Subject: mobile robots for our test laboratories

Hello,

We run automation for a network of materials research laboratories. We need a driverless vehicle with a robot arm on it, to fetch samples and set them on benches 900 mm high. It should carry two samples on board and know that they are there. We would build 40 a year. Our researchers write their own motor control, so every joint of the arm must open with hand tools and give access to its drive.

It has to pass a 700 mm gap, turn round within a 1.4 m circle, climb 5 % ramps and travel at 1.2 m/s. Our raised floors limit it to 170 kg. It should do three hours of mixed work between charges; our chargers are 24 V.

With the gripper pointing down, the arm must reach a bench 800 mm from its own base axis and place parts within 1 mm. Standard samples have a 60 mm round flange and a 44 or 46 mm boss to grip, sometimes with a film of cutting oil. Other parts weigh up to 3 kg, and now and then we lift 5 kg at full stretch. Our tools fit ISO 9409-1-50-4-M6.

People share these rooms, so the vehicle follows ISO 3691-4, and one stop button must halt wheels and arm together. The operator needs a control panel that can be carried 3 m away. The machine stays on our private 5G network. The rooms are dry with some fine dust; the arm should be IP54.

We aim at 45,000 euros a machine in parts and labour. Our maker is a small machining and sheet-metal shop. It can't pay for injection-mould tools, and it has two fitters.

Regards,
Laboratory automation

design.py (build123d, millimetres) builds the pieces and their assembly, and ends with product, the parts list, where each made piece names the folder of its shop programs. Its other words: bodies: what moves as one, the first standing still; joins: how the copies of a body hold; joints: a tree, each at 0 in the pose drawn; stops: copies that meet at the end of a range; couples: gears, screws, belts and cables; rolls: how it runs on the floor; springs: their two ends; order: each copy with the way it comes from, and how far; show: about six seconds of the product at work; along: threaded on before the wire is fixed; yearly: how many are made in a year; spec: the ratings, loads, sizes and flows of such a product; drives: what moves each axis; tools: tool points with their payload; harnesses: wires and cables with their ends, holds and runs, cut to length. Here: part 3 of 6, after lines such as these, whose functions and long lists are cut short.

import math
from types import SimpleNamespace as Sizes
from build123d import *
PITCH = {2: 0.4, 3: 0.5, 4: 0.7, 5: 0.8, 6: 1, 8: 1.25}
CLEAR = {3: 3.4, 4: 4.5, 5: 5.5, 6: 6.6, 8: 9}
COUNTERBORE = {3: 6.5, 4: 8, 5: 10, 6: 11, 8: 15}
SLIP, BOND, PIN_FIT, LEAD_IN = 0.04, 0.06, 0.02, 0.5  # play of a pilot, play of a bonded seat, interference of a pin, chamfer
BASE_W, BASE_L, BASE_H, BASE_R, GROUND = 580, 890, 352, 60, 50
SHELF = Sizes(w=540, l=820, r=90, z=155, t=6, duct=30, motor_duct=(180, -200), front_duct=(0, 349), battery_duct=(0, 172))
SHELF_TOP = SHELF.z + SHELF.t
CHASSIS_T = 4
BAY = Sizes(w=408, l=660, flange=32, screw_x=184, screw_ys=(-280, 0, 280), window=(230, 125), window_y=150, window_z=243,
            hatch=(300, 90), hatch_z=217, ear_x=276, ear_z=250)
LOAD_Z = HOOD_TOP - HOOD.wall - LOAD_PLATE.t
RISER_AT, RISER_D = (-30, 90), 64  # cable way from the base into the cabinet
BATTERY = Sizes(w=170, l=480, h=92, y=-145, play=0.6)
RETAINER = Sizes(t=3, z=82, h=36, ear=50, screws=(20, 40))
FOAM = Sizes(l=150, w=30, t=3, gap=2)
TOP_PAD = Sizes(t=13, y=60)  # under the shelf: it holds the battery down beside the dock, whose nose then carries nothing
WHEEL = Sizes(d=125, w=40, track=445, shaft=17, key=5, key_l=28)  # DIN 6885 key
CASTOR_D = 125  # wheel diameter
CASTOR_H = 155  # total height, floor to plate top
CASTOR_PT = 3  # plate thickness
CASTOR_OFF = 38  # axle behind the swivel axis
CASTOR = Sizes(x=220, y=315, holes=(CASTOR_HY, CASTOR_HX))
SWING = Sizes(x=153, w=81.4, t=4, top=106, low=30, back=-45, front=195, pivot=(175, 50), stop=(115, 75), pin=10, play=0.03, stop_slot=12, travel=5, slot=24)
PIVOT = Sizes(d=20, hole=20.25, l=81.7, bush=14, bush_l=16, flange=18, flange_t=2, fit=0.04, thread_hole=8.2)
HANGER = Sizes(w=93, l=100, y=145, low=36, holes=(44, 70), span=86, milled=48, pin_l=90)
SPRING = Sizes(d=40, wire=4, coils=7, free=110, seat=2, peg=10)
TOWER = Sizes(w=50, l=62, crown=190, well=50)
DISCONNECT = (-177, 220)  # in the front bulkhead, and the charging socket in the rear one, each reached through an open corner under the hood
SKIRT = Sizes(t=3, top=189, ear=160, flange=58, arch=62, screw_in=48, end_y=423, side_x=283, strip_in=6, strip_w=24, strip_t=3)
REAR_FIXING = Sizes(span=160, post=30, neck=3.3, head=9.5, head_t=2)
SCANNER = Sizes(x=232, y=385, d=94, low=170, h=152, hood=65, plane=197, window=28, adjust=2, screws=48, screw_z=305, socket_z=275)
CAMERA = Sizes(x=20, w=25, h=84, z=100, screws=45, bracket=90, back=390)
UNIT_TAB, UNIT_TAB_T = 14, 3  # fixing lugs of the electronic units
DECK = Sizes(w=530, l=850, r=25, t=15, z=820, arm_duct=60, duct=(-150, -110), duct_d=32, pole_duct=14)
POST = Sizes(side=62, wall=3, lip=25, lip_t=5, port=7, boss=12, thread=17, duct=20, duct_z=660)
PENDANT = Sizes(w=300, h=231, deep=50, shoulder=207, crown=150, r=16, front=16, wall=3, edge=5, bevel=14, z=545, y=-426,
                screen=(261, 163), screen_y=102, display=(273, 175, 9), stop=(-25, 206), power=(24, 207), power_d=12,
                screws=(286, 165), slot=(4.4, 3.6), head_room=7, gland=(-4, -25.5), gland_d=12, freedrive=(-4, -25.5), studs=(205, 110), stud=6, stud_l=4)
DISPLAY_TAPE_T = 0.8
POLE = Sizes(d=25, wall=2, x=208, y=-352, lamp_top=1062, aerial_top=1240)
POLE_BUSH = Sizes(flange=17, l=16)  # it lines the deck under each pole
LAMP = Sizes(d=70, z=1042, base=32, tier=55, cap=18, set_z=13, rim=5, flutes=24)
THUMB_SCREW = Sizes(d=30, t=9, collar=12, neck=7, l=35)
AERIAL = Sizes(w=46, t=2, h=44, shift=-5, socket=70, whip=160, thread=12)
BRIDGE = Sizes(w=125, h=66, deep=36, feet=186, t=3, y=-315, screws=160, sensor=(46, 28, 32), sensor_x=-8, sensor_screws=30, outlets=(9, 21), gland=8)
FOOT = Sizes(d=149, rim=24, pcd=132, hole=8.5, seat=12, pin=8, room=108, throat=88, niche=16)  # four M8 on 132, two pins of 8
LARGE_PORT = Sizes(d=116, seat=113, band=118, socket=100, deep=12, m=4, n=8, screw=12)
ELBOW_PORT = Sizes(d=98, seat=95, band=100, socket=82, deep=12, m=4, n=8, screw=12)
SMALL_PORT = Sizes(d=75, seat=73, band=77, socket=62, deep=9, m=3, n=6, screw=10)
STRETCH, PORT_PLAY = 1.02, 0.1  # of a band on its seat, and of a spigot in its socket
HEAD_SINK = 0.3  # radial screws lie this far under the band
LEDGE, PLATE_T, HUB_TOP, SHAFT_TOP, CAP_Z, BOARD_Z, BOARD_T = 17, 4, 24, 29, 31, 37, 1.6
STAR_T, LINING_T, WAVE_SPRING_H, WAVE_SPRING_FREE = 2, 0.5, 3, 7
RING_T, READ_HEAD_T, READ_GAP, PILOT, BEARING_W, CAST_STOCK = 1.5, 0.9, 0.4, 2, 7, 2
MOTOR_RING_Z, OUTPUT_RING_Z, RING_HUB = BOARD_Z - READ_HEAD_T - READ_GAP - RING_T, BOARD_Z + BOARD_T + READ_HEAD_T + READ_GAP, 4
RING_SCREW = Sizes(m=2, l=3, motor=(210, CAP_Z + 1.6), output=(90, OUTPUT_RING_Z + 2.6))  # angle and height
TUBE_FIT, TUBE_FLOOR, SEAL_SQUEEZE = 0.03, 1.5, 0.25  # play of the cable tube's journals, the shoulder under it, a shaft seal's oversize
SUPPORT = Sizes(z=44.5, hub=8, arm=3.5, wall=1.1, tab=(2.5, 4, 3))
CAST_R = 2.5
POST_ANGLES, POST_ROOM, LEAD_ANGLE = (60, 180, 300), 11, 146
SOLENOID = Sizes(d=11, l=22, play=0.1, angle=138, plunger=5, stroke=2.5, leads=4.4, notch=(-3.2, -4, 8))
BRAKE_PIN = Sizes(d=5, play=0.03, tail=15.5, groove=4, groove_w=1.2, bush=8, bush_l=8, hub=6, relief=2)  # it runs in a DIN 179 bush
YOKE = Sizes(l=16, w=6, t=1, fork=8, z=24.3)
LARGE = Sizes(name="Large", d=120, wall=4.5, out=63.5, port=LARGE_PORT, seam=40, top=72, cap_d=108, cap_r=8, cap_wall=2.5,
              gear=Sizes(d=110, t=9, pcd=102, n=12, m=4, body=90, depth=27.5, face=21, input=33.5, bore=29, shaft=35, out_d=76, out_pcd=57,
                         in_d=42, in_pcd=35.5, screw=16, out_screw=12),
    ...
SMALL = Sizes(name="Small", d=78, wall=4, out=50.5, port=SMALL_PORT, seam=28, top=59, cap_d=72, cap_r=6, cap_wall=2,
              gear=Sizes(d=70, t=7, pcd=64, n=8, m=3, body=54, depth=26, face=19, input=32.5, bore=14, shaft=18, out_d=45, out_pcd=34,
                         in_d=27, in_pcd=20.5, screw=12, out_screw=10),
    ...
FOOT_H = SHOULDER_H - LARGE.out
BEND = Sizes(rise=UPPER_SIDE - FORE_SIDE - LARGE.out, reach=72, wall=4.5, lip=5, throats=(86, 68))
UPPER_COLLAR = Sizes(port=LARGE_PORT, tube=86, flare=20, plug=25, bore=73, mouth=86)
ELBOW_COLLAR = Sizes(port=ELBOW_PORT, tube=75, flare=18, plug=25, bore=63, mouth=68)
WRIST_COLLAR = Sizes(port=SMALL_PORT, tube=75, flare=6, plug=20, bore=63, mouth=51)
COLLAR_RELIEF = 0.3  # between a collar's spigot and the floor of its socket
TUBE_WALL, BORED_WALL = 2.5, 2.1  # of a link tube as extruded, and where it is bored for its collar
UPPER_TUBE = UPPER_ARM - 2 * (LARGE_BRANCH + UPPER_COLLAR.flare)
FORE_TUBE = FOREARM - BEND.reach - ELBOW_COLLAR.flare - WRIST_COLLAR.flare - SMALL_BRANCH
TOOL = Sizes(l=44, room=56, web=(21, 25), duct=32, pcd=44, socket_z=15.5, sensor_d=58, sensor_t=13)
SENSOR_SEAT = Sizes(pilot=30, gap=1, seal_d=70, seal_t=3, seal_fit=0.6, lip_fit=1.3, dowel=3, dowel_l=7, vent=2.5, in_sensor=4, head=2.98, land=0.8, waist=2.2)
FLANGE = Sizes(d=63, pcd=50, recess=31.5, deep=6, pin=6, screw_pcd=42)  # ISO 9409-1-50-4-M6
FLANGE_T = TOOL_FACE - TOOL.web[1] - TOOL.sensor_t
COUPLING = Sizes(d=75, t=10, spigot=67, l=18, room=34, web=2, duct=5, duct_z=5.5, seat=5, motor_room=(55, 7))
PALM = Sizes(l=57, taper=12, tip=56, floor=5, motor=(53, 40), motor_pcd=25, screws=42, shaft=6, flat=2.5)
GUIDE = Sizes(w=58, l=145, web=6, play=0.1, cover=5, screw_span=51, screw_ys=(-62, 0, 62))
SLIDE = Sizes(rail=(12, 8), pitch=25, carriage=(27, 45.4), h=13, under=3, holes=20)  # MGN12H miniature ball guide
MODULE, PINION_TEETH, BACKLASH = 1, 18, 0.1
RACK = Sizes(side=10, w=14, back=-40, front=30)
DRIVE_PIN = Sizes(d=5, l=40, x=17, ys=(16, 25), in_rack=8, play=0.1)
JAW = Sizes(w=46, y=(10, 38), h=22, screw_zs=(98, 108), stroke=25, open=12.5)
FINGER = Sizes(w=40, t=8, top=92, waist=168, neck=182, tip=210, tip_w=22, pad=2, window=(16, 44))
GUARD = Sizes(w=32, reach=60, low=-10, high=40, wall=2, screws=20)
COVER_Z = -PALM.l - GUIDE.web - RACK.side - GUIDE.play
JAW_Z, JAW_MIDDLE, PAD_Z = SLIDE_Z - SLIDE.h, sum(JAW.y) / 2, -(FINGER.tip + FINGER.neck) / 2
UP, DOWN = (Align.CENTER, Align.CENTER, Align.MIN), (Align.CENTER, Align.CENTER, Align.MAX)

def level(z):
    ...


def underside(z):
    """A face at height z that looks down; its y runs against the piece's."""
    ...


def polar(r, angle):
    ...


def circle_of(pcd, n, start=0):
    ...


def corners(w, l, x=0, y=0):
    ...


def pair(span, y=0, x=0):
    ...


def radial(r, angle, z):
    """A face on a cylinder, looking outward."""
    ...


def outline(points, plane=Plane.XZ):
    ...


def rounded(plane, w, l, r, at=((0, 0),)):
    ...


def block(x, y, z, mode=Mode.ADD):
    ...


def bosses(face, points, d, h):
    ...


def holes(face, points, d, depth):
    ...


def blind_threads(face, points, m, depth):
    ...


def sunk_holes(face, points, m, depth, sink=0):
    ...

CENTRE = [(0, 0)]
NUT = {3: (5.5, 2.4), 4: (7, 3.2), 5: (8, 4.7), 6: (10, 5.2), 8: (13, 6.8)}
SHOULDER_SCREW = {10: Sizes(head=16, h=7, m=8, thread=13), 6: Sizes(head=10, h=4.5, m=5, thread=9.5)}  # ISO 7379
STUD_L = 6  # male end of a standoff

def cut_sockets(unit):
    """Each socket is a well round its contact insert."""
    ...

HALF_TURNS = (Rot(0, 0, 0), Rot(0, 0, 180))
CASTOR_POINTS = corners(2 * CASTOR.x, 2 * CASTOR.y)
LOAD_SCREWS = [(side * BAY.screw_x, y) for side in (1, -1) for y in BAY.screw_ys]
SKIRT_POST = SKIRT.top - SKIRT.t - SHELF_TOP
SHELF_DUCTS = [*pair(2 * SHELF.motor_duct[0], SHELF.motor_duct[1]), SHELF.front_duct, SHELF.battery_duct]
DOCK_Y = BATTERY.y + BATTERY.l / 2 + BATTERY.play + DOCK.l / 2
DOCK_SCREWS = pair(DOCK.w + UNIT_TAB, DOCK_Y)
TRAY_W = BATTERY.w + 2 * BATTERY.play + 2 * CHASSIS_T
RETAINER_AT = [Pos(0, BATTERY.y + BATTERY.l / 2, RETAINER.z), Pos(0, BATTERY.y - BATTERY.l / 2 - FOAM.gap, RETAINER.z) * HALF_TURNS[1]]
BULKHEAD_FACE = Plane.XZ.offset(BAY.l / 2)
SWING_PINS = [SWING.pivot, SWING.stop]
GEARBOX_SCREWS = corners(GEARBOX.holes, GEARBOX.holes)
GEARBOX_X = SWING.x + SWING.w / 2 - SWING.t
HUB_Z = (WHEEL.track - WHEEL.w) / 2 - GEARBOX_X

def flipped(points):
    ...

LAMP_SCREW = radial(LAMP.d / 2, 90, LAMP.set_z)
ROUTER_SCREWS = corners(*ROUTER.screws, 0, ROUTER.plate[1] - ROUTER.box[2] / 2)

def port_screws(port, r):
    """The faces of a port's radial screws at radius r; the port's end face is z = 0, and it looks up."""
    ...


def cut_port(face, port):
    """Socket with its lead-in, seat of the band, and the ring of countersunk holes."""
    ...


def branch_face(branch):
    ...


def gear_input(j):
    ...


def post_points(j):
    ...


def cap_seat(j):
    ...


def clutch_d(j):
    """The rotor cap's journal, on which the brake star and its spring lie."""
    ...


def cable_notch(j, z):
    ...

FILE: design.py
def hub_screw(j):
    return radial(j.tube / 2 + RING_SCREW.l, *RING_SCREW.output)


def make_output_encoder_ring(j):
    """Its set screw is tightened while a shim on the read head sets the gap; slackened, the ring lifts off and frees the board."""
    with BuildPart() as disc:
        bosses(level(OUTPUT_RING_Z), CENTRE, j.ring.d, RING_T)
        bosses(level(OUTPUT_RING_Z), CENTRE, j.tube + 2 * RING_SCREW.l, RING_HUB)
        holes(underside(OUTPUT_RING_Z), CENTRE, j.tube + TUBE_FIT, RING_HUB)
        holes(hub_screw(j), CENTRE, RING_SCREW.m, RING_SCREW.l + 1)
    return disc.part


def make_clip_bearing(j):
    """It centres the board on the cable tube while the posts are tightened, and steadies the tube from then on."""
    bore, r, lip = j.tube / 2 + TUBE_FIT, j.tube / 2 + 1, 0.6
    with BuildPart() as bush:
        revolve(outline([(bore, -lip), (r - 0.2, -lip), (r + 0.4, 0), (r, 0), (r, BOARD_T), (r + 0.8, BOARD_T), (r + 0.8, BOARD_T + lip), (bore, BOARD_T + lip)]), Axis.Z)
    return bush.part


def make_cable_support(j):
    """Its sleeves slip over two posts, and the cap shuts them in. The bus is tied to its tabs: over the turning tube, and over the board's notch."""
    s, low, posts = SUPPORT, BOARD_Z + BOARD_T, post_points(j)[::2]
    (t, w, h), bore = s.tab, round(NUT[j.post_m][0] / math.cos(math.radians(30)) + 0.3, 1)
    x, outer = j.bundle / 2 + s.hub / 2 + 0.2, j.anchor[0] - j.bundle / 2
    with BuildPart() as support:
        with BuildSketch(level(s.z)):
            with Locations((x, 0)):
                Circle(s.hub / 2)
                for u, v in (*posts, (outer - t / 2, j.anchor[1])):
                    reach, root = math.hypot(u - x, v), s.hub / 2 - 0.1
                    Polygon((0, -root), (reach, -s.arm / 2), (reach, s.arm / 2), (0, root), align=None, rotation=math.degrees(math.atan2(v, u - x)))
        extrude(amount=j.support_h)
        block((j.bundle / 2, j.bundle / 2 + t), (-w / 2, w / 2), (s.z, s.z + j.support_h + h))
        block((outer - t, outer), (j.anchor[1] - w / 2, j.anchor[1] + w / 2), (s.z, s.z + j.support_h + h))
        bosses(level(low), posts, bore + 2 * s.wall, j.post - 0.1)
        holes(level(cap_seat(j)), posts, bore, j.post)
    return support.part


def make_large_cable_support():
    return make_cable_support(LARGE)


def make_small_cable_support():
    return make_cable_support(SMALL)


def make_drive_board(j):
    with BuildPart() as board:
        Cylinder(j.plate / 2, BOARD_T, align=UP)
        Hole(j.tube / 2 + 1)
        extrude(cable_notch(j, 0), BOARD_T, mode=Mode.SUBTRACT)
        holes(level(BOARD_T), [polar(j.plate / 2, LEAD_ANGLE)], 7, BOARD_T)
        holes(level(BOARD_T), post_points(j), j.post_m + 0.3, BOARD_T)
    return board.part


def make_large_drive_board():
    return make_drive_board(LARGE)


def make_small_drive_board():
    return make_drive_board(SMALL)


# ================================================================ arm: foot, links and tool end
def make_arm_foot():
    f, p = FOOT, LARGE_PORT
    neck = FOOT_H - p.deep
    with BuildPart() as foot:
        revolve(outline([(f.room / 2, 0), (f.d / 2 - 1, 0), (f.d / 2, 1), (f.d / 2, f.rim), (p.d / 2, neck - 2), (p.d / 2, FOOT_H), (f.throat / 2, FOOT_H),
                         (f.throat / 2, neck - 5), (p.d / 2 - 5, neck - 5), (f.room / 2, neck - 25)]), Axis.Z)
        cut_port(level(FOOT_H), p)
        with BuildSketch(level(f.seat)):
            with PolarLocations((f.pcd + 1 + f.niche) / 2, 4):
                SlotCenterToCenter(f.niche, f.niche)
        extrude(amount=neck - f.seat, mode=Mode.SUBTRACT)
        holes(level(f.seat), circle_of(f.pcd, 4), f.hole, f.seat)
        holes(level(f.seat), circle_of(f.pcd, 2, 45), f.pin + SLIP, f.seat)
    return foot.part


def make_collar(c):
    """The flared end of a link tube: a spigot below z = 0, and above it the plug that is bonded into the tube. It seats on its shoulder alone."""
    p, tip = c.port, COLLAR_RELIEF - c.port.deep
    r, plug, top = (p.socket - PORT_PLAY) / 2, c.tube / 2 - BORED_WALL - BOND, c.flare + c.plug
    with BuildPart() as collar:
        revolve(outline([(c.mouth / 2, tip), (r - LEAD_IN, tip), (r, tip + LEAD_IN), (r, 0), (p.d / 2, 0), (p.d / 2, 3), (c.tube / 2, c.flare),
                         (plug, c.flare), (plug, top - 1), (plug - LEAD_IN, top), (c.bore / 2, top), (c.bore / 2, c.flare), (c.mouth / 2, 0)]), Axis.Z)
        for face in port_screws(p, p.socket / 2):
            holes(face, CENTRE, p.m, (p.socket - c.mouth) / 2 + 1)
    return collar.part


def make_upper_arm_collar():
    return make_collar(UPPER_COLLAR)


def make_elbow_collar():
    return make_collar(ELBOW_COLLAR)


def make_wrist_collar():
    return make_collar(WRIST_COLLAR)


def link_tube(length, first, last):
    """Both ends are bored, so that the collars' glue lines are even."""
    with BuildPart() as tube:
        Cylinder(first.tube / 2, length, align=UP)
        Hole(first.tube / 2 - TUBE_WALL)
        for face, collar in ((underside(0), first), (level(length), last)):
            holes(face, CENTRE, collar.tube - 2 * BORED_WALL, collar.plug + 1)
    return tube.part


def make_upper_arm_tube():
    return link_tube(UPPER_TUBE, UPPER_COLLAR, UPPER_COLLAR)


def make_forearm_tube():
    return link_tube(FORE_TUBE, ELBOW_COLLAR, WRIST_COLLAR)


def bend_sweep(inset):
    """A quarter turn that narrows from the elbow's port to the forearm's."""
    x, z, sections = BEND.reach - ELBOW_PORT.deep, BEND.rise - LARGE_PORT.deep, []
    for k in range(10):
        c, s = polar(1, 10 * k)
        swing = x * c * c + z * s * s
        with BuildSketch(Plane((x - swing * c, 0, z - swing * s), (c, 0, s), (-s, 0, c))) as section:
            Circle((LARGE_PORT.d * c * c + ELBOW_PORT.d * s * s) / 2 - inset)
        sections.append(section.sketch)
    with BuildPart() as body:
        loft(sections)
    return body.part


def bend_room():
    x, z, sweep = BEND.reach - ELBOW_PORT.deep - BEND.lip, BEND.rise - LARGE_PORT.deep - BEND.lip, bend_sweep(BEND.wall)
    with BuildPart() as room:
        add(sweep)
        block((-LARGE.d, x), (-LARGE.d, LARGE.d), (-LARGE.d, z), Mode.INTERSECT)
        fillet(room.faces().filter_by(GeomType.PLANE).edges(), CAST_R)
        bosses(level(z - 1), CENTRE, BEND.throats[0], BEND.rise - z + 1)
        bosses(branch_face(x - 1), CENTRE, BEND.throats[1], BEND.reach - x + 1)
    return room.part


def make_elbow_bend():
    skin, room = bend_sweep(0), bend_room()
    with BuildPart() as bend:
        add(skin)
        add(room, mode=Mode.SUBTRACT)
        for face, port in ((level(BEND.rise), LARGE_PORT), (branch_face(BEND.reach), ELBOW_PORT)):
            bosses(face.offset(-port.deep), CENTRE, port.seat, port.deep)
            cut_port(face, port)
    return bend.part


TOOL_SOCKET = radial(SMALL_PORT.d / 2, 180, -TOOL.socket_z)
HOUSING_DOWEL, FLANGE_DOWEL = [(TOOL.pcd / 2, 0)], [(-FLANGE.screw_pcd / 2, 0)]


def make_tool_housing():
    """A recess centres the force sensor's fixed side, and a diamond pin in a stepped hole clocks it."""
    t, s, r = TOOL, SENSOR_SEAT, SMALL_PORT.d / 2
    skirt, seat, mouth = FLANGE.d / 2 + s.gap, (t.sensor_d + SLIP) / 2, -t.web[1] - PILOT
    with BuildPart() as housing:
        revolve(outline([(t.room / 2, 0), (r, 0), (r, 1 - t.l), (r - 1, -t.l), (s.seal_d / 2, -t.l), (s.seal_d / 2, s.seal_t - t.l), (skirt, s.seal_t - t.l),
                         (skirt, mouth), (seat + LEAD_IN, mouth), (seat, mouth + LEAD_IN), (seat, -t.web[1]), (t.duct / 2, -t.web[1]),
                         (t.duct / 2, -t.web[0]), (t.room / 2, -t.web[0])]), Axis.Z)
        cut_port(level(0), SMALL_PORT)
        holes(level(-t.web[0]), circle_of(t.pcd, 4, 45), CLEAR[3], t.web[1] - t.web[0])
        holes(underside(-t.web[1]), HOUSING_DOWEL, s.dowel - PIN_FIT, s.dowel_l - s.in_sensor)
        holes(underside(-t.web[1]), HOUSING_DOWEL, s.dowel - 0.2, s.dowel_l - s.in_sensor + 0.5)
        holes(underside(-t.web[1]), HOUSING_DOWEL, s.vent, t.web[1] - t.web[0])
        holes(TOOL_SOCKET, CENTRE, 8, r - t.room / 2 + 1)
    return housing.part


def make_tool_seal():
    """Its soft lip keeps grit out of the gap round the flange, and passes no load by the sensor."""
    s = SENSOR_SEAT
    r, rim, t = (FLANGE.d - s.lip_fit) / 2, (s.seal_d + s.seal_fit) / 2, s.seal_t
    with BuildPart() as seal:
        revolve(outline([(r, 0), (rim, 0), (rim, t), (rim - 2, t), (rim - 2, 0.5), (r, 0.5)]), Axis.Z)
    return seal.part


def make_tool_cable_support():
    """A bridge over the duct: the bus is tied to its tab, which keeps the twist off the force sensor's leads"""
    (t, w, h), x = SUPPORT.tab, SMALL.bundle / 2
    with BuildPart() as support:
        block((x, x + SUPPORT.hub), (-TOOL.pcd / 2 - 2, TOOL.pcd / 2 + 2), (0, SMALL.support_h))
        block((x, x + t), (-w / 2, w / 2), (0, SMALL.support_h + h))
    return support.part


def make_force_sensor():
    with BuildPart() as sensor:
        Cylinder(TOOL.sensor_d / 2, TOOL.sensor_t, align=DOWN)
        holes(level(0), circle_of(TOOL.pcd, 4, 45), 3, 7)
        holes(level(7 - TOOL.sensor_t), circle_of(FLANGE.screw_pcd, 4, 22.5), 3, 7)
        holes(underside(-TOOL.sensor_t), CENTRE, SENSOR_SEAT.pilot, PILOT + 0.5)
        for face, point in ((level(0), HOUSING_DOWEL), (underside(-TOOL.sensor_t), FLANGE_DOWEL)):
            holes(face, point, SENSOR_SEAT.dowel + PIN_FIT, SENSOR_SEAT.in_sensor + 0.5)
        cut_sockets("Force sensor")
    return sensor.part


def make_tool_flange():
    """ISO 9409-1-50-4-M6; the tool face is z = 0 and looks down. A spigot and a diamond pin on its back locate it on the force sensor."""
    f, s, r, pilot, top = FLANGE, SENSOR_SEAT, FLANGE.recess / 2, (SENSOR_SEAT.pilot - SLIP) / 2, FLANGE_T + PILOT
    with BuildPart() as flange:
        revolve(outline([(r + LEAD_IN, 0), (f.d / 2 - LEAD_IN, 0), (f.d / 2, LEAD_IN), (f.d / 2, FLANGE_T), (pilot, FLANGE_T), (pilot, top - LEAD_IN), (pilot - LEAD_IN, top),
                         (r - 4, top), (r - 4, f.deep), (r, f.deep), (r, LEAD_IN)]), Axis.Z)
        holes(level(FLANGE_T), FLANGE_DOWEL, s.dowel - PIN_FIT, s.dowel_l - s.in_sensor)
        holes(level(FLANGE_T), FLANGE_DOWEL, s.dowel - 0.2, s.dowel_l - s.in_sensor + 0.5)
        holes(level(FLANGE_T), circle_of(f.pcd, 4, 45), 6, FLANGE_T)
        holes(level(FLANGE_T), [(0, f.pcd / 2)], f.pin - PIN_FIT, FLANGE_T)
        holes(level(FLANGE_T), circle_of(f.screw_pcd, 4, 22.5), CLEAR[3], FLANGE_T)
        holes(level(5), circle_of(f.screw_pcd, 4, 22.5), COUNTERBORE[3], 5)
    return flange.part


def make_tool_socket():
    with BuildPart() as socket:
        Cylinder(4, 10, align=DOWN)
        Cylinder(5, 2, align=UP)
        Cylinder(3.5, 7, align=UP)
    return socket.part


def make_tool_plug():
    with BuildPart() as plug:
        bosses(level(2), CENTRE, 10, 16)
        bosses(Plane((0, 0, 13), z_dir=(-1, 0, 0)), CENTRE, 8, 16)
        holes(level(7), CENTRE, 7, 5)
    return plug.part


# ================================================================ gripper
PALM_SCREWS = [radial(COUPLING.d / 2, 90 * k, -(COUPLING.t + COUPLING.l) / 2) for k in range(4)]
GUARD_FACE = Plane((-COUPLING.d / 2, 0, -COUPLING.duct_z), (0, 1, 0), (-1, 0, 0))
PITCH_R = MODULE * PINION_TEETH / 2
DRIVE_PINS = [(DRIVE_PIN.x, y) for y in DRIVE_PIN.ys]


def make_gripper_coupling():
    c, pilot, spigot = COUPLING, (FLANGE.recess - SLIP) / 2, (COUPLING.spigot - SLIP) / 2
    with BuildPart() as coupling:
        revolve(outline([(0, 3), (pilot - LEAD_IN, 3), (pilot, 3 - LEAD_IN), (pilot, 0), (c.d / 2 - LEAD_IN, 0), (c.d / 2, -LEAD_IN), (c.d / 2, -c.t), (spigot, -c.t),
                         (spigot, LEAD_IN - c.l), (spigot - LEAD_IN, -c.l), (c.room / 2, -c.l), (c.room / 2, -c.web), (0, -c.web)]), Axis.Z)
        holes(underside(-c.l), CENTRE, *c.motor_room)
        Hole(pilot - 4)
        holes(level(0), circle_of(FLANGE.pcd, 4, 45), CLEAR[6], c.l)
        holes(level(-c.seat), circle_of(FLANGE.pcd, 4, 45), COUNTERBORE[6], c.l)
        holes(level(0), [(0, FLANGE.pcd / 2)], FLANGE.pin + SLIP, 7)
        holes(GUARD_FACE, CENTRE, c.duct, c.d / 2 - pilot)
        blind_threads(GUARD_FACE, pair(GUARD.screws), 3, 8)
        for face in PALM_SCREWS:
            holes(face, CENTRE, 3, (c.d - c.motor_room[0]) / 2 + 1)
    return coupling.part


def make_gripper_palm():
    c, p = COUPLING, PALM
    with BuildPart() as palm:
        revolve(outline([(c.spigot / 2, -c.t), (c.d / 2, -c.t), (c.d / 2, p.taper - p.l), (p.tip / 2, -p.l), (p.shaft, -p.l), (p.shaft, p.floor - p.l),
                         (p.tip / 2 - 1, p.floor - p.l), (c.spigot / 2, p.taper + 1 - p.l)]), Axis.Z)
        sunk_holes(underside(-p.l), circle_of(p.motor_pcd, 4, 45), 3, p.floor)
        holes(underside(-p.l), circle_of(p.screws, 2, 90), 4, p.floor)
        for face in PALM_SCREWS:
            sunk_holes(face, CENTRE, 3, 5, HEAD_SINK)
    return palm.part


def make_gripper_motor():
    d, length = PALM.motor
    with BuildPart() as motor:
        Cylinder(d / 2, length, align=UP)
        Cylinder(PALM.shaft - SLIP, 2, align=DOWN)
        holes(level(8), CENTRE, PALM.shaft + 0.1, 10)
        holes(underside(0), circle_of(PALM.motor_pcd, 4, 45), 3, 6)
    return motor.part


def flatted(d, flat, z):
    with BuildSketch(level(z)) as section:
        Circle(d / 2)
        with Locations((flat + d / 2, 0)):
            Rectangle(d, d, mode=Mode.SUBTRACT)
    return section.sketch


def make_gripper_motor_shaft():
    neck = PALM.floor + GUIDE.web + 1
    with BuildPart() as shaft:
        bosses(level(-neck), CENTRE, PALM.shaft, neck + 7.8)
        extrude(flatted(PALM.shaft - SLIP, PALM.flat - SLIP / 2, -neck), 2 - RACK.side)
    return shaft.part


def make_pinion():
    base, root, tip = PITCH_R * math.cos(math.radians(20)), PITCH_R - 1.25 * MODULE, PITCH_R + MODULE

    def half_tooth(r):
        involute = lambda a: math.tan(a) - a
        return math.degrees((math.pi * MODULE / 2 - BACKLASH) / (2 * PITCH_R) + involute(math.radians(20)) - involute(math.acos(min(base / r, 1))))

    with BuildPart() as pinion:
        with BuildSketch(mode=Mode.PRIVATE) as tooth:
            with BuildLine():
                left, right = ([polar(r, side * half_tooth(r)) for r in (root - 0.5, base, PITCH_R + 0.2, tip)] for side in (1, -1))
                ThreePointArc(*right[1:])
                Line(right[3], left[3])
                ThreePointArc(*left[:0:-1])
                Polyline(left[1], left[0], right[0], right[1])
            make_face()
        with BuildSketch():
            Circle(root)
            with PolarLocations(0, PINION_TEETH):
                add(tooth.sketch)
        extrude(amount=RACK.side - 2)
        extrude(flatted(PALM.shaft, PALM.flat, 0), RACK.side, mode=Mode.SUBTRACT)
    return pinion.part


def rack_gaps():
    """Middles of the tooth gaps along a rack whose jaw is shut."""
    return [k * math.pi * MODULE - JAW.open for k in range(-9, 15)]


def make_rack():
    r, flank = RACK, math.tan(math.radians(20))
    half, tip, root = math.pi * MODULE / 4, PITCH_R - MODULE, PITCH_R + 1.25 * MODULE
    with BuildPart() as rack:
        block((tip, tip + r.w), (r.back, r.front), (-r.side, 0))
        with BuildSketch():
            with Locations(*[(0, y) for y in rack_gaps()]):
                Polygon((tip, -half - flank * MODULE), (root, 1.25 * MODULE * flank - half), (root, half - 1.25 * MODULE * flank), (tip, half + flank * MODULE), align=None)
        extrude(amount=-r.side, mode=Mode.SUBTRACT)
        holes(level(0), DRIVE_PINS, DRIVE_PIN.d + DRIVE_PIN.play, r.side)
    return rack.part


CHANNEL = 2 * (PITCH_R - MODULE + RACK.w) + GUIDE.play
GUIDE_SCREWS = [p for y in GUIDE.screw_ys for p in pair(GUIDE.screw_span, y)]
SLIDE_SCREWS = [(0, (k - 2.5) * SLIDE.pitch) for k in range(6)]
JAW_SCREWS, FINGER_SCREWS = corners(SLIDE.holes, SLIDE.holes, 0, JAW_MIDDLE), [(0, -z) for z in JAW.screw_zs]


def make_jaw_guide():
    g = GUIDE
    with BuildPart() as guide:
        block((-g.w / 2, g.w / 2), (-g.l / 2, g.l / 2), (COVER_Z, -PALM.l))
        block((-CHANNEL / 2, CHANNEL / 2), (-g.l, g.l), (COVER_Z, -PALM.l - g.web), Mode.SUBTRACT)
        holes(level(-PALM.l), CENTRE, PALM.shaft + 1, g.web)
        sunk_holes(underside(-PALM.l - g.web), circle_of(PALM.screws, 2, 90), 4, g.web, HEAD_SINK)
        blind_threads(underside(COVER_Z), GUIDE_SCREWS, 3, 8)
    return guide.part


def make_guide_cover():
    """It carries the ball guide's rail; the drive pins pass its two slots, which end the jaws' stroke."""
    g, room = GUIDE, 0.6
    shut, wide = DRIVE_PIN.ys[0] + room / 2, DRIVE_PIN.ys[1] + JAW.stroke - room / 2
    with BuildPart() as cover:
        with BuildSketch():
            Rectangle(g.w, g.l)
            with Locations(*[(side * DRIVE_PIN.x, side * (shut + wide) / 2) for side in (1, -1)]):
                SlotCenterToCenter(wide - shut, DRIVE_PIN.d + room, rotation=90, mode=Mode.SUBTRACT)
        extrude(amount=-g.cover)
        holes(level(0), GUIDE_SCREWS, CLEAR[3], g.cover)
        holes(level(0), SLIDE_SCREWS, 3, g.cover)
    return cover.part


def rail_section(play=0):
    """With a raceway in each flank."""
    w, h = SLIDE.rail
    with BuildSketch(Plane.XZ) as section:
        with Locations((0, -h / 2)):
            Rectangle(w + 2 * play, h + 2 * play)
        with Locations(*pair(w, 2.5 - h)):
            Circle(1.2 - play, mode=Mode.SUBTRACT)
    return section.sketch


def make_jaw_rail():
    h = SLIDE.rail[1]
    with BuildPart() as rail:
        extrude(rail_section(), GUIDE.l / 2, both=True)
        holes(underside(-h), SLIDE_SCREWS, 3.5, h)
        holes(underside(-h), SLIDE_SCREWS, 6, 4.5)
    return rail.part


def make_jaw_carriage():
    s, (w, l) = SLIDE, SLIDE.carriage
    with BuildPart() as carriage:
        block((-w / 2, w / 2), (JAW_MIDDLE - l / 2, JAW_MIDDLE + l / 2), (-s.h, -s.under))
        extrude(rail_section(0.05), GUIDE.l, both=True, mode=Mode.SUBTRACT)
        holes(underside(-s.h), flipped(JAW_SCREWS), 3, 3.5)
    return carriage.part


JAW_FACE = Plane.XZ.offset(-JAW.y[0])


def make_jaw():
    """The carriage takes the finger's moment; the rack only pushes on the pins."""
    with BuildPart() as jaw:
        block((-JAW.w / 2, JAW.w / 2), JAW.y, (JAW_Z - JAW.h, JAW_Z))
        holes(level(JAW_Z), JAW_SCREWS, CLEAR[3], JAW.h)
        holes(level(JAW_Z), DRIVE_PINS, DRIVE_PIN.d - PIN_FIT, JAW.h)
        blind_threads(JAW_FACE, FINGER_SCREWS, 4, 10)
    return jaw.part


def make_finger():
    f = FINGER
    side = [(f.w / 2, -f.top), (f.w / 2, -f.waist), (f.tip_w / 2, -f.neck), (f.tip_w / 2, -f.tip)]
    with BuildPart() as finger:
        with BuildSketch() as blade:
            Polygon(*[(-x, y) for x, y in side], *side[::-1], align=None)
            fillet(blade.vertices(), 4)
            with Locations((0, f.window[1] / 2 + 8 - f.waist)):
                SlotOverall(f.window[1], f.window[0], rotation=90, mode=Mode.SUBTRACT)
        extrude(amount=f.t)
        sunk_holes(level(f.t), FINGER_SCREWS, 4, f.t)
    return finger.part


def make_finger_pad():
    f = FINGER
    with BuildPart() as pad:
        extrude(rounded(level(f.t), f.tip_w, f.tip - f.neck, 4, [(0, PAD_Z)]), f.pad)
    return pad.part


def make_plug_guard():
    g = GUARD
    with BuildPart() as guard:
        block((-g.reach, -COUPLING.d / 2 + 5), (-g.w / 2, g.w / 2), (g.low, g.high))
        fillet(guard.faces().sort_by(Axis.X)[0].edges(), 5)
        block((g.wall - g.reach + 1, 0), (-5.5, 5.5), (g.low + g.wall, g.high - 1), Mode.SUBTRACT)
        holes(level(0), CENTRE, COUPLING.d, -g.low)
        holes(level(g.high), CENTRE, COUPLING.d + 1, g.high)
        holes(GUARD_FACE.offset(g.reach), pair(g.screws), CLEAR[3], g.reach + 5)
        holes(GUARD_FACE.offset(g.reach), pair(g.screws), COUNTERBORE[3], g.reach - 4)
    return guard.part


# ================================================================ parts list
PIECES = {}
SHEET, BAR, EXTRUDED, CASTING = "aluminium 5052-H32", "aluminium 6061-T6", "aluminium 6063-T6", "aluminium A356"
WHITE, BLACK, GREY, BLUE, BRIGHT = "#e6e3dc paint", "black paint", "#77756f paint", "#8fb9c9 plastic", "aluminium"

def made(material, finish, *names, **more):
    for name in names:
        PIECES[name] = {"folder": name.lower().replace(" ", "_"), "material": material, "finish": finish, **more}


def bought(name, what, material, finish, grams, threads=(), **more):
    PIECES[name] = {"bought": what, "material": material, "finish": finish, "grams": grams, **({"threads": list(threads)} if threads else {}), **more}


def xyz(v):
    return [round(c, 4) for c in v]


def spot(frame, *point):
    return xyz((frame * Pos(*point)).position)


def heading(frame, *way):
    return xyz((frame * Pos(*way)).position - frame.position)


def tapped(face, points, m, depth, male=False, pitch=None):
    return [{"male": male, "d": m, "pitch": pitch or PITCH[m], "from": spot(face.location, *p, 0), "to": spot(face.location, *p, -depth)} for p in points]


made(SHEET, BLACK, "Chassis shelf", "Battery tray", "Spring tower", "Bay wall", "Bulkhead", "Camera bracket")
made(SHEET, BRIGHT, "Battery retainer", "Router plate", "Aerial bracket")
made("structural steel S355", "#c9cbcc paint", "Mast", "Mast foot")
made("structural steel S355", "#8d8577 paint", "Holder", "Low holder", "Holder stand")
made(SHEET, WHITE, "Pendant panel", "Far panel", "Left panel", "Right panel", "Switch pod")
made("mild steel S235", "zinc steel", "Drive hanger", "Swing arm", "Pivot tube")
made("stainless steel 304", "stainless steel", "Bridge", "Pendant bracket", "Brake yoke")
made("ABS", "#eeebe8 plastic", "Top cover", "Rear cover", "Front cover", "Side cover")
made("acrylic", "#f1ecff plastic", "End light guide", "Side light guide")
made("acetal (POM)", "black plastic", "Spring seat")
made("spring steel", "blackened steel", "Traction spring")
made(BAR, BRIGHT, "Load plate", "Cover spacer", "Pole foot", "Arm foot", "Upper arm collar", "Elbow collar", "Wrist collar", "Tool housing", "Tool flange")
made(BAR, WHITE, "Cabinet floor", "Deck")
made(BAR, "#1c1b1d anodised", "Tube clamp", "Gripper coupling", "Gripper palm", "Jaw guide", "Guide cover", "Jaw", "Finger")
made(EXTRUDED, WHITE, "Corner post", "Sill")
made(EXTRUDED, BRIGHT, "Lamp pole", "Aerial pole", "Upper arm tube", "Forearm tube")
made(CASTING, GREY, "Large housing", "Small housing", "Long housing", "Elbow bend")
made("rubber EPDM", "black rubber", "Large band", "Elbow band", "Small band", "Large gasket", "Small gasket")
made("rubber NBR", "black rubber", "Finger pad")
made("PA12", BLUE, "Large cap", "Small cap", "Pendant front")
made("PA12", "dark grey plastic", "Pendant back")
made("PA12", "black plastic", "Plug guard", "Tool cable support")
made("alloy steel 42CrMo4", "bright steel", "Brake pin")
made("PA12", "#cfc4aa plastic", "Nest")
made("steel C45", "blackened steel", "Pinion", "Rack", "Large brake star", "Small brake star")
bought("Workpiece hub", "turned hub 60 x 52, which the robot carries", "aluminium", BRIGHT, 230, prop=True)
bought("Workpiece disc", "stepped plastic disc 60 x 34, which the robot carries", "acetal (POM)", "#a3202c plastic", 120, prop=True)

for j, gear, gear_grams, motor, motor_grams, bearing, small_grams in (
        (LARGE, "25, ratio 100, 67 N m, 29 mm cable bore", (1428, 420, 200), "85 mm, 48 V, 1.4 N m", (333, 120), "thin section bearing 40 x 52 x 7, radial, clearance C3, 3.4 kN", (12, 20, 18, 20)),
        (SMALL, "14, ratio 100, 7.8 N m, 14 mm cable bore", (470, 150, 60), "50 mm, 48 V, 0.25 N m", (76, 22), "thin section bearing 25 x 37 x 7, radial, clearance C3, 2.6 kN", (8, 14, 9, 8))):
    g, size, reducer = j.gear, j.name, f"short strain wave reducer with crossed roller bearing, size {gear}"
    made("aluminium 7075-T6", BRIGHT, f"{size} output flange")
    made("steel C45", "blackened steel", f"{size} rotor shaft")
    made(BAR, BRIGHT, f"{size} bearing plate", f"{size} cable tube")
    made("stainless steel 303", "stainless steel", f"{size} rotor cap", f"{size} bearing spacer")
    made("PA12", "black plastic", f"{size} cable support")
    made("FR4", "green", f"{size} drive board")
    bought(f"{size} wave spring", f"crest-to-crest wave spring for a {clutch_d(j)} mm shaft, three turns, free height {WAVE_SPRING_FREE}, {j.brake_force} N at {WAVE_SPRING_H}",
           "spring steel", "blackened steel", j.bearing[0] // 8)
    bought(f"{size} brake lining", f"friction washer {clutch_d(j)} x {j.lining} x {LINING_T}, oil-resistant moulded lining, friction 0.3", "phenolic friction material", "#5a4632 plastic", 0.6)
    bought(f"{size} reducer housing", reducer, "alloy steel", "grey steel", gear_grams[0])
    bought(f"{size} reducer output", reducer, "bearing steel", "bright steel", gear_grams[1], tapped(underside(0), circle_of(g.out_pcd, g.n), g.m, 2 * g.m))
    bought(f"{size} wave generator", reducer, "alloy steel", "bright steel", gear_grams[2], tapped(level(gear_input(j)), circle_of(g.in_pcd, 6), 3, 5.5))
    bought(f"{size} stator", f"frameless servo motor kit {motor}", "laminated silicon steel, copper", "copper", motor_grams[0])
    bought(f"{size} magnet rotor", f"frameless servo motor kit {motor}", "steel ring with neodymium magnets", "nickel", motor_grams[1])
    bought(f"{size} bearing inner ring", bearing, "bearing steel", "bright steel", small_grams[0])
    bought(f"{size} bearing outer ring", bearing, "bearing steel", "bright steel", small_grams[1])
    bought(f"{size} joint seal", f"shaft seal {j.port.socket} x {j.seal_d} x {j.seal} NBR", "rubber NBR", "black rubber", small_grams[2])
    code = f"axial nonius encoder ring {j.ring.d}, {j.ring.pairs} and {j.ring.pairs - 1} pole pairs, for iC-MU"
    bought(f"{size} motor encoder ring", f"{code}, bore {j.ring.bore}, hub {clutch_d(j)}", "steel, ferrite coat", "blackened steel", small_grams[3] // 2)
    bought(f"{size} output encoder ring", f"{code}, set screw hub for {j.tube}", "steel, ferrite coat", "blackened steel", small_grams[3],
           tapped(hub_screw(j), CENTRE, RING_SCREW.m, RING_SCREW.l))
    bought(f"{size} clip bearing", f"slit polymer clip bush {j.tube} x {j.tube + 2} for {BOARD_T} mm sheet", "acetal (POM)", "dark grey plastic", 0.3)

BRAKE = f"tubular pull solenoid {SOLENOID.d} x {SOLENOID.l}, 48 V, 0.5 W holding after a 0.5 A pulse, stroke {SOLENOID.stroke}, with return spring of 0.4 to 0.7 N"
DRIVE = "right-angle gear motor 24 V 250 W, 15 to 1, 9 N m, with two-channel sine-cosine safety encoder and holding brake"
SWIVEL, TYRE = "swivel castor, top plate 100 x 85, 125 x 37 polyurethane, 200 kg", "polyurethane drive wheel 125 x 40, bore 17 with keyway"
GRIP_MOTOR, STACK_LIGHT = "flat servo gear motor 53 x 40, 24 V 25 W, 2.4 N m, with brake, encoder and RS-485 driver", "LED stack light 70 mm, 24 V 4 W, red over green, for a 25 mm pole"
STOP, ISOLATOR = "emergency stop operator 22 mm, head 40", "lockable rotary operator 22 mm"
PENDANT_STOP = "short-body emergency stop 22 mm, head 32, 18 deep, two NC contacts with solder tags"
bought("Brake solenoid", BRAKE, "steel, copper", "zinc steel", 12)
bought("Brake plunger", BRAKE, "steel", "nickel", 3, tapped(level(YOKE.z - LEDGE + SOLENOID.play), CENTRE, 3, 6))
bought("Brake bush", f"hardened guide bush DIN 179 A {BRAKE_PIN.d} x {BRAKE_PIN.bush} x {BRAKE_PIN.bush_l}", "hardened steel", "bright steel", 2)
bought("Tool seal", f"soft wiper lip {FLANGE.d} x {SENSOR_SEAT.seal_d} x {SENSOR_SEAT.seal_t}", "silicone", "black rubber", 2)
bought("Wheel motor", DRIVE, "aluminium, steel", "black paint", 3600, tapped(Plane.XY, GEARBOX_SCREWS, 6, 12))
bought("Wheel shaft", DRIVE, "steel", "bright steel", 300, tapped(level(HUB_Z + WHEEL.w - 0.5), CENTRE, 6, 16))
bought("Pivot bush", f"oil-filled sintered bronze flanged bush {SWING.pin} x {PIVOT.bush} x {PIVOT.bush_l}", "sintered bronze", "bronze", 10)
bought("Wheel key", "parallel key DIN 6885 A 5 x 5 x 28", "steel C45", "bright steel", 5)
bought("Wheel hub", TYRE, "cast iron", "grey paint", 1200)
bought("Wheel tread", TYRE, "polyurethane", "dark grey rubber", 170)
bought("Wheel washer", "shaft end washer 6.4 x 24 x 2", "steel", "zinc steel", 7)
bought("Castor plate", SWIVEL, "steel", "zinc steel", 304)
bought("Castor fork", SWIVEL, "steel", "zinc steel", 430)
bought("Castor wheel", SWIVEL, "polyurethane on nylon", "#55565a rubber", 358)
bought("Battery", "lithium battery 24 V 40 Ah with protection circuit, CAN charge gauge, thermistor, 50 A slow fuse and blind-mate socket", "lithium cells in ABS", "black plastic", 11000)
bought("Battery dock", "floating blind-mate battery connector, two poles, 24 V 75 A, and four signal contacts, with leads", "PA6, copper", "black plastic", 160)
for name in ("Battery pad", "Cover pad"):
    bought(name, f"self-adhesive foam strip {FOAM.l} x {FOAM.w} x {FOAM.t}", "foam", "black rubber", 2)
bought("Battery top pad", f"self-adhesive soft foam strip with glide film {FOAM.l} x {FOAM.w} x {TOP_PAD.t}", "foam", "black rubber", 8)
bought("Motor controller", "two-channel motor controller 24 V 2 x 30 A with brake outputs, safe torque off and a separate logic supply", "aluminium", "black paint", 700)
bought("Safety controller", "safety controller 24 V with scanner inputs, safe speed monitor for two encoders with repeat outputs, gyro, sonar and light outputs", "PC", "yellow plastic", 600)
bought("Computer", "fanless industrial computer 24 V 25 W", "aluminium", "dark grey paint", 1200)
bought("Power unit", "power distribution unit 24 V 50 A with electronic fuses, a main contactor for a remote button, two charge contactors with pilot and thermistor inputs, CAN and two drive contactors", "steel", "grey paint", 1300)
bought("Charging contacts", "two-pole charging contact block 24 V 25 A with pilot contact", "PA6, brass", "black plastic", 600)
bought("Charging socket", "panel socket M22 for a cable charger, two poles 24 V 15 A and pilot, with leads", "PA6, brass", "black plastic", 30, tapped(Plane.XY, CENTRE, 22, 12, True, 1))
bought("Laser scanner", "safety laser scanner, 270 degrees, 24 V 6 W", "aluminium, PC", "black plastic", 1200,
       tapped(Plane((0, SCANNER.y - BAY.l / 2, 0), (-1, 0, 0), (0, 1, 0)), pair(SCANNER.screws, SCANNER.screw_z, -8), 5, 10))
bought("Depth camera", "stereo depth camera, USB 5 V 2 W", "aluminium", "black plastic", 72, tapped(underside(0), circle_of(CAMERA.screws, 2, 90), 3, 6))
bought("Ultrasonic sensor", "ultrasonic transducer 14 mm in a rubber bezel, 40 kHz", "aluminium, rubber", "#3c363c plastic", 6)
bought("LED strip", "side-emitting RGB LED strip 24 V 3 W, self-adhesive", "silicone", "white plastic", 10)
bought("Arm controller", "robot arm controller 48 V DC 570 W with safety board, brake chopper and 16 + 16 I/O", "steel", "black paint", 7000)
bought("Converter", "DC-DC converter 24 V to 48 V 600 W", "aluminium", "dark grey paint", 1900)
bought("Mounting rail", "top hat rail EN 60715 35 x 7.5, 260 long", "steel", "zinc steel", 90)
bought("Breaker", "two-pole circuit breaker 30 A DC, rail clip", "PA6", "light grey plastic", 240)
bought("Terminal block", "fused distribution terminal block 24 V 40 A, rail clip", "PA6", "grey plastic", 180)
bought("Safety relay", "two-channel safety relay 24 V with delayed contacts and manual reset, rail clip", "PA6", "yellow plastic", 300)
bought("Ethernet switch", "five-port Ethernet switch 24 V with PoE, rail clip", "steel", "dark grey paint", 350)
bought("Aerial coupler", "SMA feed-through coupler, rail clip", "PA6, brass", "grey plastic", 35)
bought("Fan", "fan 92 x 25, 24 V 2 W", "PBT", "black plastic", 90)
bought("Fan grille", "fan filter grille 92", "ABS", "light grey plastic", 60)
bought("Fan guard", "wire finger guard 92", "steel", "chrome", 25)
bought("Stop body", STOP, "PA6", "#e0b020 plastic", 45, tapped(Plane.XY, CENTRE, 22, 12, True, 1))
bought("Stop mushroom", STOP, "PA6", "#b5202a plastic", 15)
bought("Pendant stop body", PENDANT_STOP, "PA6", "#e8a828 plastic", 25, tapped(Plane.XY, CENTRE, 22, 12, True, 1))
bought("Pendant stop mushroom", PENDANT_STOP, "PA6", "#c8281a plastic", 10)
bought("Isolator body", ISOLATOR, "PA6", "black plastic", 30, tapped(Plane.XY, CENTRE, 22, 12, True, 1))
bought("Isolator knob", ISOLATOR, "PA6", "black plastic", 15)
bought("Isolator contacts", "two-pole load-break contact block 24 V 50 A DC, clips on a 22 mm operator", "PA6, copper", "grey plastic", 150)
bought("Stop contacts", "contact block with two NC contacts, clips on a 22 mm operator", "PA6, copper", "grey plastic", 30)
bought("Switch nut", "panel nut M22 x 1", "PA6", "black plastic", 2, tapped(Plane.XY, CENTRE, 22, 4, pitch=1))
bought("Panel nut", "panel nut M12 x 1", "brass", "nickel", 4, tapped(Plane.XY, CENTRE, 12, 4, pitch=1))
bought("Power button", "lit push button 12 mm, 24 V", "stainless steel", "#c9f2dc plastic", 8, tapped(Plane.XY, CENTRE, 12, 12, True, 1))
bought("Reset button", "lit push button 12 mm, 24 V, blue", "stainless steel", "#2f6fd0 plastic", 8, tapped(Plane.XY, CENTRE, 12, 12, True, 1))
bought("Freedrive button", "push button 12 mm, 24 V, hold to run", "PA6", "black plastic", 4, tapped(Plane.XY, CENTRE, 12, 12, True, 1))
bought("Touch display", "12.1 inch touch display module with controller, 24 V 10 W", "glass, steel", "#cfe9fb plastic", 850)
bought("Display tape", f"double-sided acrylic foam tape 6 x {DISPLAY_TAPE_T}, with primer, cut to length", "foam", "black rubber", 3)
bought("Cable sleeve", "cable gland M12 x 1.5 with bend protector, clamps 4 to 7 mm", "PA6", "black plastic", 5, tapped(Plane.XY, CENTRE, 12, PENDANT.wall + 6, True, 1.5))
bought("Gland nut", "lock nut M12 x 1.5", "brass", "nickel", 4, tapped(Plane.XY, CENTRE, 12, 4, pitch=1.5))
bought("Thumb screw", f"star knob {THUMB_SCREW.d} with stud M5 x {THUMB_SCREW.l}", "stainless steel", "stainless steel", 50, tapped(Plane.XY, CENTRE, 5, THUMB_SCREW.l, True))
bought("Spacer sleeve", "spacer 4.5 x 10 x 8", "aluminium", BRIGHT, 1)
for name, hole, grams in (("Shelf", SHELF.duct, 4), ("Riser", RISER_D, 12), ("Deck", DECK.duct_d, 6), ("Arm", DECK.arm_duct, 10), ("Post", POST.duct, 2), ("Panel", POST.duct, 2)):
    bought(f"{name} grommet", f"rubber grommet for the {hole} mm hole of the {name.lower()}", "rubber", "black rubber", grams)
bought("Tube bush", "rubber cable bush for the end of a 25 x 2.5 tube", "rubber", "black rubber", 2)
bought("Pole bush", f"rubber cable bush for a {DECK.pole_duct} mm hole, {POLE_BUSH.l} long", "rubber", "black rubber", 2)
bought("Lamp base", STACK_LIGHT, "PC", "black plastic", 90, tapped(LAMP_SCREW, CENTRE, 6, (LAMP.d - POLE.d) / 2))
bought("Green lamp tier", STACK_LIGHT, "PC", "#17c653 plastic", 75)
bought("Red lamp tier", STACK_LIGHT, "PC", "#c0182c plastic", 75)
bought("Lamp lid", STACK_LIGHT, "PC", "black plastic", 25)
bought("Aerial socket", "whip aerial 3.5 GHz on a bulkhead socket", "brass", "nickel", 70, tapped(Plane.XY, CENTRE, AERIAL.thread, AERIAL.t + 6, True, 1))
bought("Aerial whip", "whip aerial 3.5 GHz on a bulkhead socket", "TPU", "black plastic", 25)
bought("Router", "5G router, PoE 24 V 8 W, with two aerials", "aluminium", "dark grey paint", 480, tapped(underside(0), flipped(ROUTER_SCREWS), 3, 7))
bought("Router aerial", "5G router, PoE 24 V 8 W, with two aerials", "ABS", "black plastic", 20)
bought("Bridge sensor", "inductive block sensor 24 V, two outputs", "PBT", "#e2a914 plastic", 70, tapped(underside(0), pair(BRIDGE.sensor_screws), 4, 8))
bought("Proximity sensor", "diffuse photoelectric sensor M12 x 1, 24 V, range 5 to 50 mm with background suppression, with lock nut", "brass", "nickel", 30, tapped(level(26), CENTRE, 12, 26, True, 1))
bought("Force sensor", "six-axis force and torque sensor 58 x 13 with tool I/O, 48 V in, 24 V out", "aluminium", "grey steel", 90,
       tapped(Plane.XY, circle_of(TOOL.pcd, 4, 45), 3, 7) + tapped(underside(-TOOL.sensor_t), flipped(circle_of(FLANGE.screw_pcd, 4, 22.5)), 3, 7))
bought("Tool socket", "M8 panel socket, 8 pins", "brass", "nickel", 5, tapped(Plane.XY, CENTRE, 8, 10, True, 1))
bought("Tool plug", "M8 angled plug, 8 pins", "TPU", "black plastic", 4, tapped(underside(2), CENTRE, 7, 5, pitch=0.5))
PIECES["Tool socket"]["threads"] += tapped(level(7), CENTRE, 7, 5, True, 0.5)
bought("Gripper motor", GRIP_MOTOR, "steel", "black paint", 260, tapped(underside(0), circle_of(PALM.motor_pcd, 4, 45), 3, 6))
bought("Gripper motor shaft", GRIP_MOTOR, "steel", "bright steel", 6)
bought("Jaw rail", f"miniature ball guide rail MGN12, {GUIDE.l} long", "stainless steel", "bright steel", 94)
bought("Jaw carriage", "miniature ball guide carriage MGN12H, 36 N m", "stainless steel", "blackened steel", 54, tapped(underside(-SLIDE.h), flipped(JAW_SCREWS), 3, 3.5))
bought("Cover peg", f"keyhole standoff M5 x {SKIRT_POST}, male, for {SKIRT.t} mm sheet", "steel", "zinc steel", 13, tapped(Plane.XY, CENTRE, 5, STUD_L, True))
bought("Cover post", f"hexagon standoff, female-female, M4 x {REAR_FIXING.post}", "steel", "zinc steel", 8,
       tapped(level(REAR_FIXING.post), CENTRE, 4, 9) + tapped(underside(0), CENTRE, 4, 9))
for m, length in ((5, SKIRT_POST), (4, 16), (4, LARGE.post), (3, 16), (3, SMALL.post)):
    stud = STUD_L + PLATE_T * (length == 16)
    bought(f"Standoff M{m}x{length}", f"hexagon standoff, male-female, M{m} x {length}", "steel", "zinc steel", round(m * m * length / 55),
           tapped(level(length), CENTRE, m, 2 * m + 1) + tapped(Plane.XY, CENTRE, m, stud, True))
for name, d, length, grams in (("Swing pin", SWING.pin, HANGER.pin_l, 70), ("Pendant stud", PENDANT.stud, PENDANT.stud_l, 4)):
    s = SHOULDER_SCREW[d]
    bought(name, f"shoulder screw {d} x {length}, M{s.m}", "alloy steel", "blackened steel", grams, tapped(level(-length), CENTRE, s.m, s.thread, True))
PIECES.update({"Lock nut M8": {"bought": "ISO7040 M8"}, "Clinch nut M6": {"bought": "CLINCH M6"}, "Insert M3": {"bought": "INSERT M3x6"}, "Insert M5": {"bought": "INSERT M5x10"},
               "Foot dowel": {"bought": "ISO2338 8x20"}, "Tool dowel": {"bought": "ISO2338 6x12"}, "Rotor dowel": {"bought": "ISO2338 3x8"}, "Drive pin": {"bought": "ISO2338 5x40"}})
bought("Sensor dowel", f"diamond locating pin {SENSOR_SEAT.dowel} x {SENSOR_SEAT.dowel_l}, press-fit shank m6, head {SENSOR_SEAT.head} x {SENSOR_SEAT.in_sensor}", "hardened steel", "bright steel", 0.4)

# ================================================================ assembly, step by step
PLACES, BODIES, JOINS, ORDER = {}, {"frame": []}, [], [[]]
JOINTS, DRIVES, COUPLES, STOPS, SPRINGS = [], [], [], [], []
HERE, ABOVE, BELOW = Location(), (0, 0, 1), (0, 0, -1)
SCREW_STANDARD = {"Cap": "ISO4762", "Button": "ISO7380", "Sunk": "ISO10642", "Set": "ISO4026"}


def place(piece, at=HERE, body="frame", **joins):
    """A new copy, with its joins: glue="Housing-1"."""
    PLACES.setdefault(piece, []).append(at)
    copy = f"{piece}-{len(PLACES[piece])}"
    BODIES.setdefault(body, []).append(copy)
    JOINS.extend([copy, other, kind] for kind, others in joins.items() for other in ([others] if isinstance(others, str) else others))
    return copy


def step(copies, way, travel=80, **more):
    ORDER[-1].append({"put": list(copies), "from": xyz(way), "travel": travel, **more})
    return list(copies)


def put(piece, at=HERE, way=ABOVE, travel=80, body="frame", **joins):
    """One copy in a step of its own; the way it comes from is given in its own axes."""
    return step([place(piece, at, body, **joins)], heading(at, *way), travel)[0]


def put_all(piece, at, points, way=ABOVE, travel=40, body="frame", **joins):
    return step([place(piece, at * Pos(*p), body, **joins) for p in points], heading(at, *way), travel)


def screws(kind, m, length, at, points=CENTRE, body="frame", travel=0, **way):
    """Those in metal threads go in with medium threadlocker"""
    name = f"{kind} screw M{m}x{length}"
    PIECES[name] = {"bought": f"{SCREW_STANDARD[kind]} M{m}x{length}"}
    return step([place(name, at * Pos(*p), body) for p in points], heading(at, *ABOVE), travel or length + 6, **way)


def begin_group():
    ORDER.append([])


def end_group(name, way, travel=120, **more):
    steps = ORDER.pop()
    ORDER[-1].append({"group": name, "steps": steps})
    step([f"@{name}"], way, travel, **more)


def hinge(name, on, moves, at, axis=ABOVE, **more):
    JOINTS.append({"name": name, "type": "hinge", "on": on, "moves": moves, "at": spot(at, 0, 0, 0), "axis": heading(at, *axis), **more})


def slide(name, on, moves, at, axis, span, **more):
    hinge(name, on, moves, at, axis, type="slide", range=span, **more)


# ---------------------------------------------------------------- base: chassis, TIG welded
shelf = put("Chassis shelf")
put("Battery tray", way=BELOW, weld=shelf)
put_all("Spring tower", HERE, pair(2 * SWING.x), weld=shelf)
walls = []
for turn in HALF_TURNS:
    begin_group()
    walls.append(put("Bay wall", turn, weld=shelf))
    put_all("Clinch nut M6", turn * underside(LOAD_Z - CHASSIS_T).location, LOAD_SCREWS[:3], travel=15, press=walls[-1])
    end_group(f"bay wall {len(walls)}", ABOVE)
for turn in HALF_TURNS:
    put("Bulkhead", turn * BULKHEAD_FACE.location, (0, 1, 0), 200, weld=[shelf, *walls])
put_all("Shelf grommet", Pos(0, 0, SHELF_TOP), SHELF_DUCTS, BELOW, snap=shelf)

# ---------------------------------------------------------------- base: castors and sprung drives
for k, (x, y) in enumerate(CASTOR_POINTS, 1):
    at = Pos(x, y, SHELF.z) * Rot(0, 0, 90)
    step([place("Castor plate", at), place("Castor fork", at, f"castor fork {k}"), place("Castor wheel", at, f"castor wheel {k}")], BELOW)
    screws("Cap", 8, 20, Pos(x, y, SHELF_TOP), corners(*CASTOR.holes), path=[[0, 0, 26], [math.copysign(28, -x), 0, 0], [0, 0, 200]])
    for u, v in corners(*CASTOR.holes):
        step([place("Lock nut M8", Pos(x + u, y + v) * underside(SHELF.z - CASTOR_PT).location)], BELOW, path=[[0, 0, -12], [u / 2, 0, 0], [0, 0, -200]])
    hinge(f"castor swivel {k}", "frame", f"castor fork {k}", at)
    hinge(f"castor roll {k}", f"castor fork {k}", f"castor wheel {k}", at * Pos(-CASTOR_OFF, 0, CASTOR_D / 2 - CASTOR_H), (0, 1, 0))

for side, name in ((-1, "left"), (1, "right")):
    at, carrier, wheel = Pos(side * SWING.x, 0), f"{name} swing arm", f"{name} wheel"
    outward = Plane((side * GEARBOX_X, 0, WHEEL.d / 2), (0, -1, 0), (side, 0, 0)).location
    hanger = put("Drive hanger", at, BELOW)
    screws("Cap", 6, 10, at * Pos(0, HANGER.y) * underside(SHELF.z - SWING.t).location, corners(*HANGER.holes))
    put("Spring seat", at * underside(TOWER.crown).location)
    begin_group()
    arm = put("Swing arm", at, body=carrier)
    pivot = at * Pos(0, *SWING.pivot)
    tube = put("Pivot tube", pivot * Rot(0, 90, 0), travel=100, body=carrier, weld=arm)
    for turn in (90, -90):
        put("Pivot bush", pivot * Rot(0, turn, 0) * Pos(0, 0, PIVOT.l / 2), travel=30, body=carrier, press=tube)
    motor, shaft = step([place("Wheel motor", outward, carrier), place("Wheel shaft", outward, wheel)], BELOW, 100)
    screws("Button", 6, 12, outward * Pos(0, 0, SWING.t), GEARBOX_SCREWS, carrier)
    put("Wheel key", outward, (1, 0, 0), 20, wheel)
    step([place(piece, outward * Pos(0, 0, HUB_Z), wheel) for piece in ("Wheel hub", "Wheel tread")], (side, 0, 0))
    put("Wheel washer", outward * Pos(0, 0, HUB_Z + WHEEL.w), body=wheel)
    screws("Cap", 6, 16, outward * Pos(0, 0, HUB_Z + WHEEL.w + 2), body=wheel)
    put("Spring seat", at * Pos(0, 0, SWING.top), body=carrier)
    spring = put("Traction spring", at * Pos(0, 0, SWING.top + SPRING.seat))
    end_group(f"{name} drive", BELOW)
    step([place("Lock nut M8", at * Pos(-HANGER.w / 2, y, z) * Rot(0, -90, 0)) for y, z in SWING_PINS], BELOW)
    pins = step([place("Swing pin", at * Pos(HANGER.pin_l - HANGER.span / 2, y, z) * Rot(0, 90, 0)) for y, z in SWING_PINS], (1, 0, 0), 110)
    # On a level floor the wheel stands at 0. It droops 8 mm at the foot of a 5 % ramp, and 10 mm with two castors on a 20 mm sill.
    hinge(f"{name} suspension", "frame", carrier, at * Pos(0, *SWING.pivot), (-1, 0, 0), range=[-SWING.travel, SWING.travel])
    hinge(wheel, carrier, wheel, outward * Pos(0, 0, -20), (0, 0, -side))
    STOPS += [{"joint": f"{name} suspension", "at": end, "between": [arm, pins[1]]} for end in (-SWING.travel, SWING.travel)]
    SPRINGS.append({"copy": spring, "from": [carrier, spot(at, 0, 0, SWING.top + SPRING.seat)], "to": ["frame", spot(at, 0, 0, TOWER.crown - SPRING.seat)]})
    DRIVES.append({"joint": wheel, "by": [motor, shaft], "rated": 9, "peak": 25, "speed": 1375, "brake": True})


# ---------------------------------------------------------------- base: battery, electronics, sensors, covers
def screw_retainer(at):
    for side in (1, -1):
        screws("Button", 4, 6, at * Plane((side * (TRAY_W / 2 + RETAINER.t), 0, 0), (0, -1, 0), (side, 0, 0)).location, [(y, 0) for y in RETAINER.screws])


def panel_switch(at, body, head, wall, contacts=None, **way_in):
    operator, _ = step([place(body, at), place(head, at)], heading(at, *ABOVE))
    step([place("Switch nut", at * Pos(0, 0, -wall))], heading(at, *BELOW), 50, **way_in)
    return contacts and step([place(contacts, at, snap=operator)], heading(at, *BELOW), 50, **way_in)[0]


step([place("Battery top pad", Pos(0, TOP_PAD.y, SHELF.z - TOP_PAD.t), glue=shelf)], BELOW, path=[[0, 0, -20], [0, 80, 0], [0, 0, -200]])
put("Battery dock", Pos(0, DOCK_Y, SHELF.z), (0, 1, 0))
screws("Cap", 4, 8, underside(SHELF.z - UNIT_TAB_T).location, flipped(DOCK_SCREWS))
put("Battery retainer", RETAINER_AT[0], BELOW)
screw_retainer(RETAINER_AT[0])
put("Battery", Pos(0, BATTERY.y, GROUND + CHASSIS_T), (0, -1, 0), BATTERY.l + 40)
begin_group()
retainer = put("Battery retainer", RETAINER_AT[1])
put("Battery pad", RETAINER_AT[1] * Plane.XZ.location, glue=retainer)
put_all("Cover post", RETAINER_AT[1] * Plane.XZ.location * underside(-RETAINER.t).location, pair(REAR_FIXING.span))
screws("Sunk", 4, 10, RETAINER_AT[1] * Plane.XZ.location, pair(REAR_FIXING.span))
end_group("rear retainer", (0, -1, 0))
screw_retainer(RETAINER_AT[1])
DISCONNECT_AT = HALF_TURNS[1] * BULKHEAD_FACE.location * Pos(*DISCONNECT)
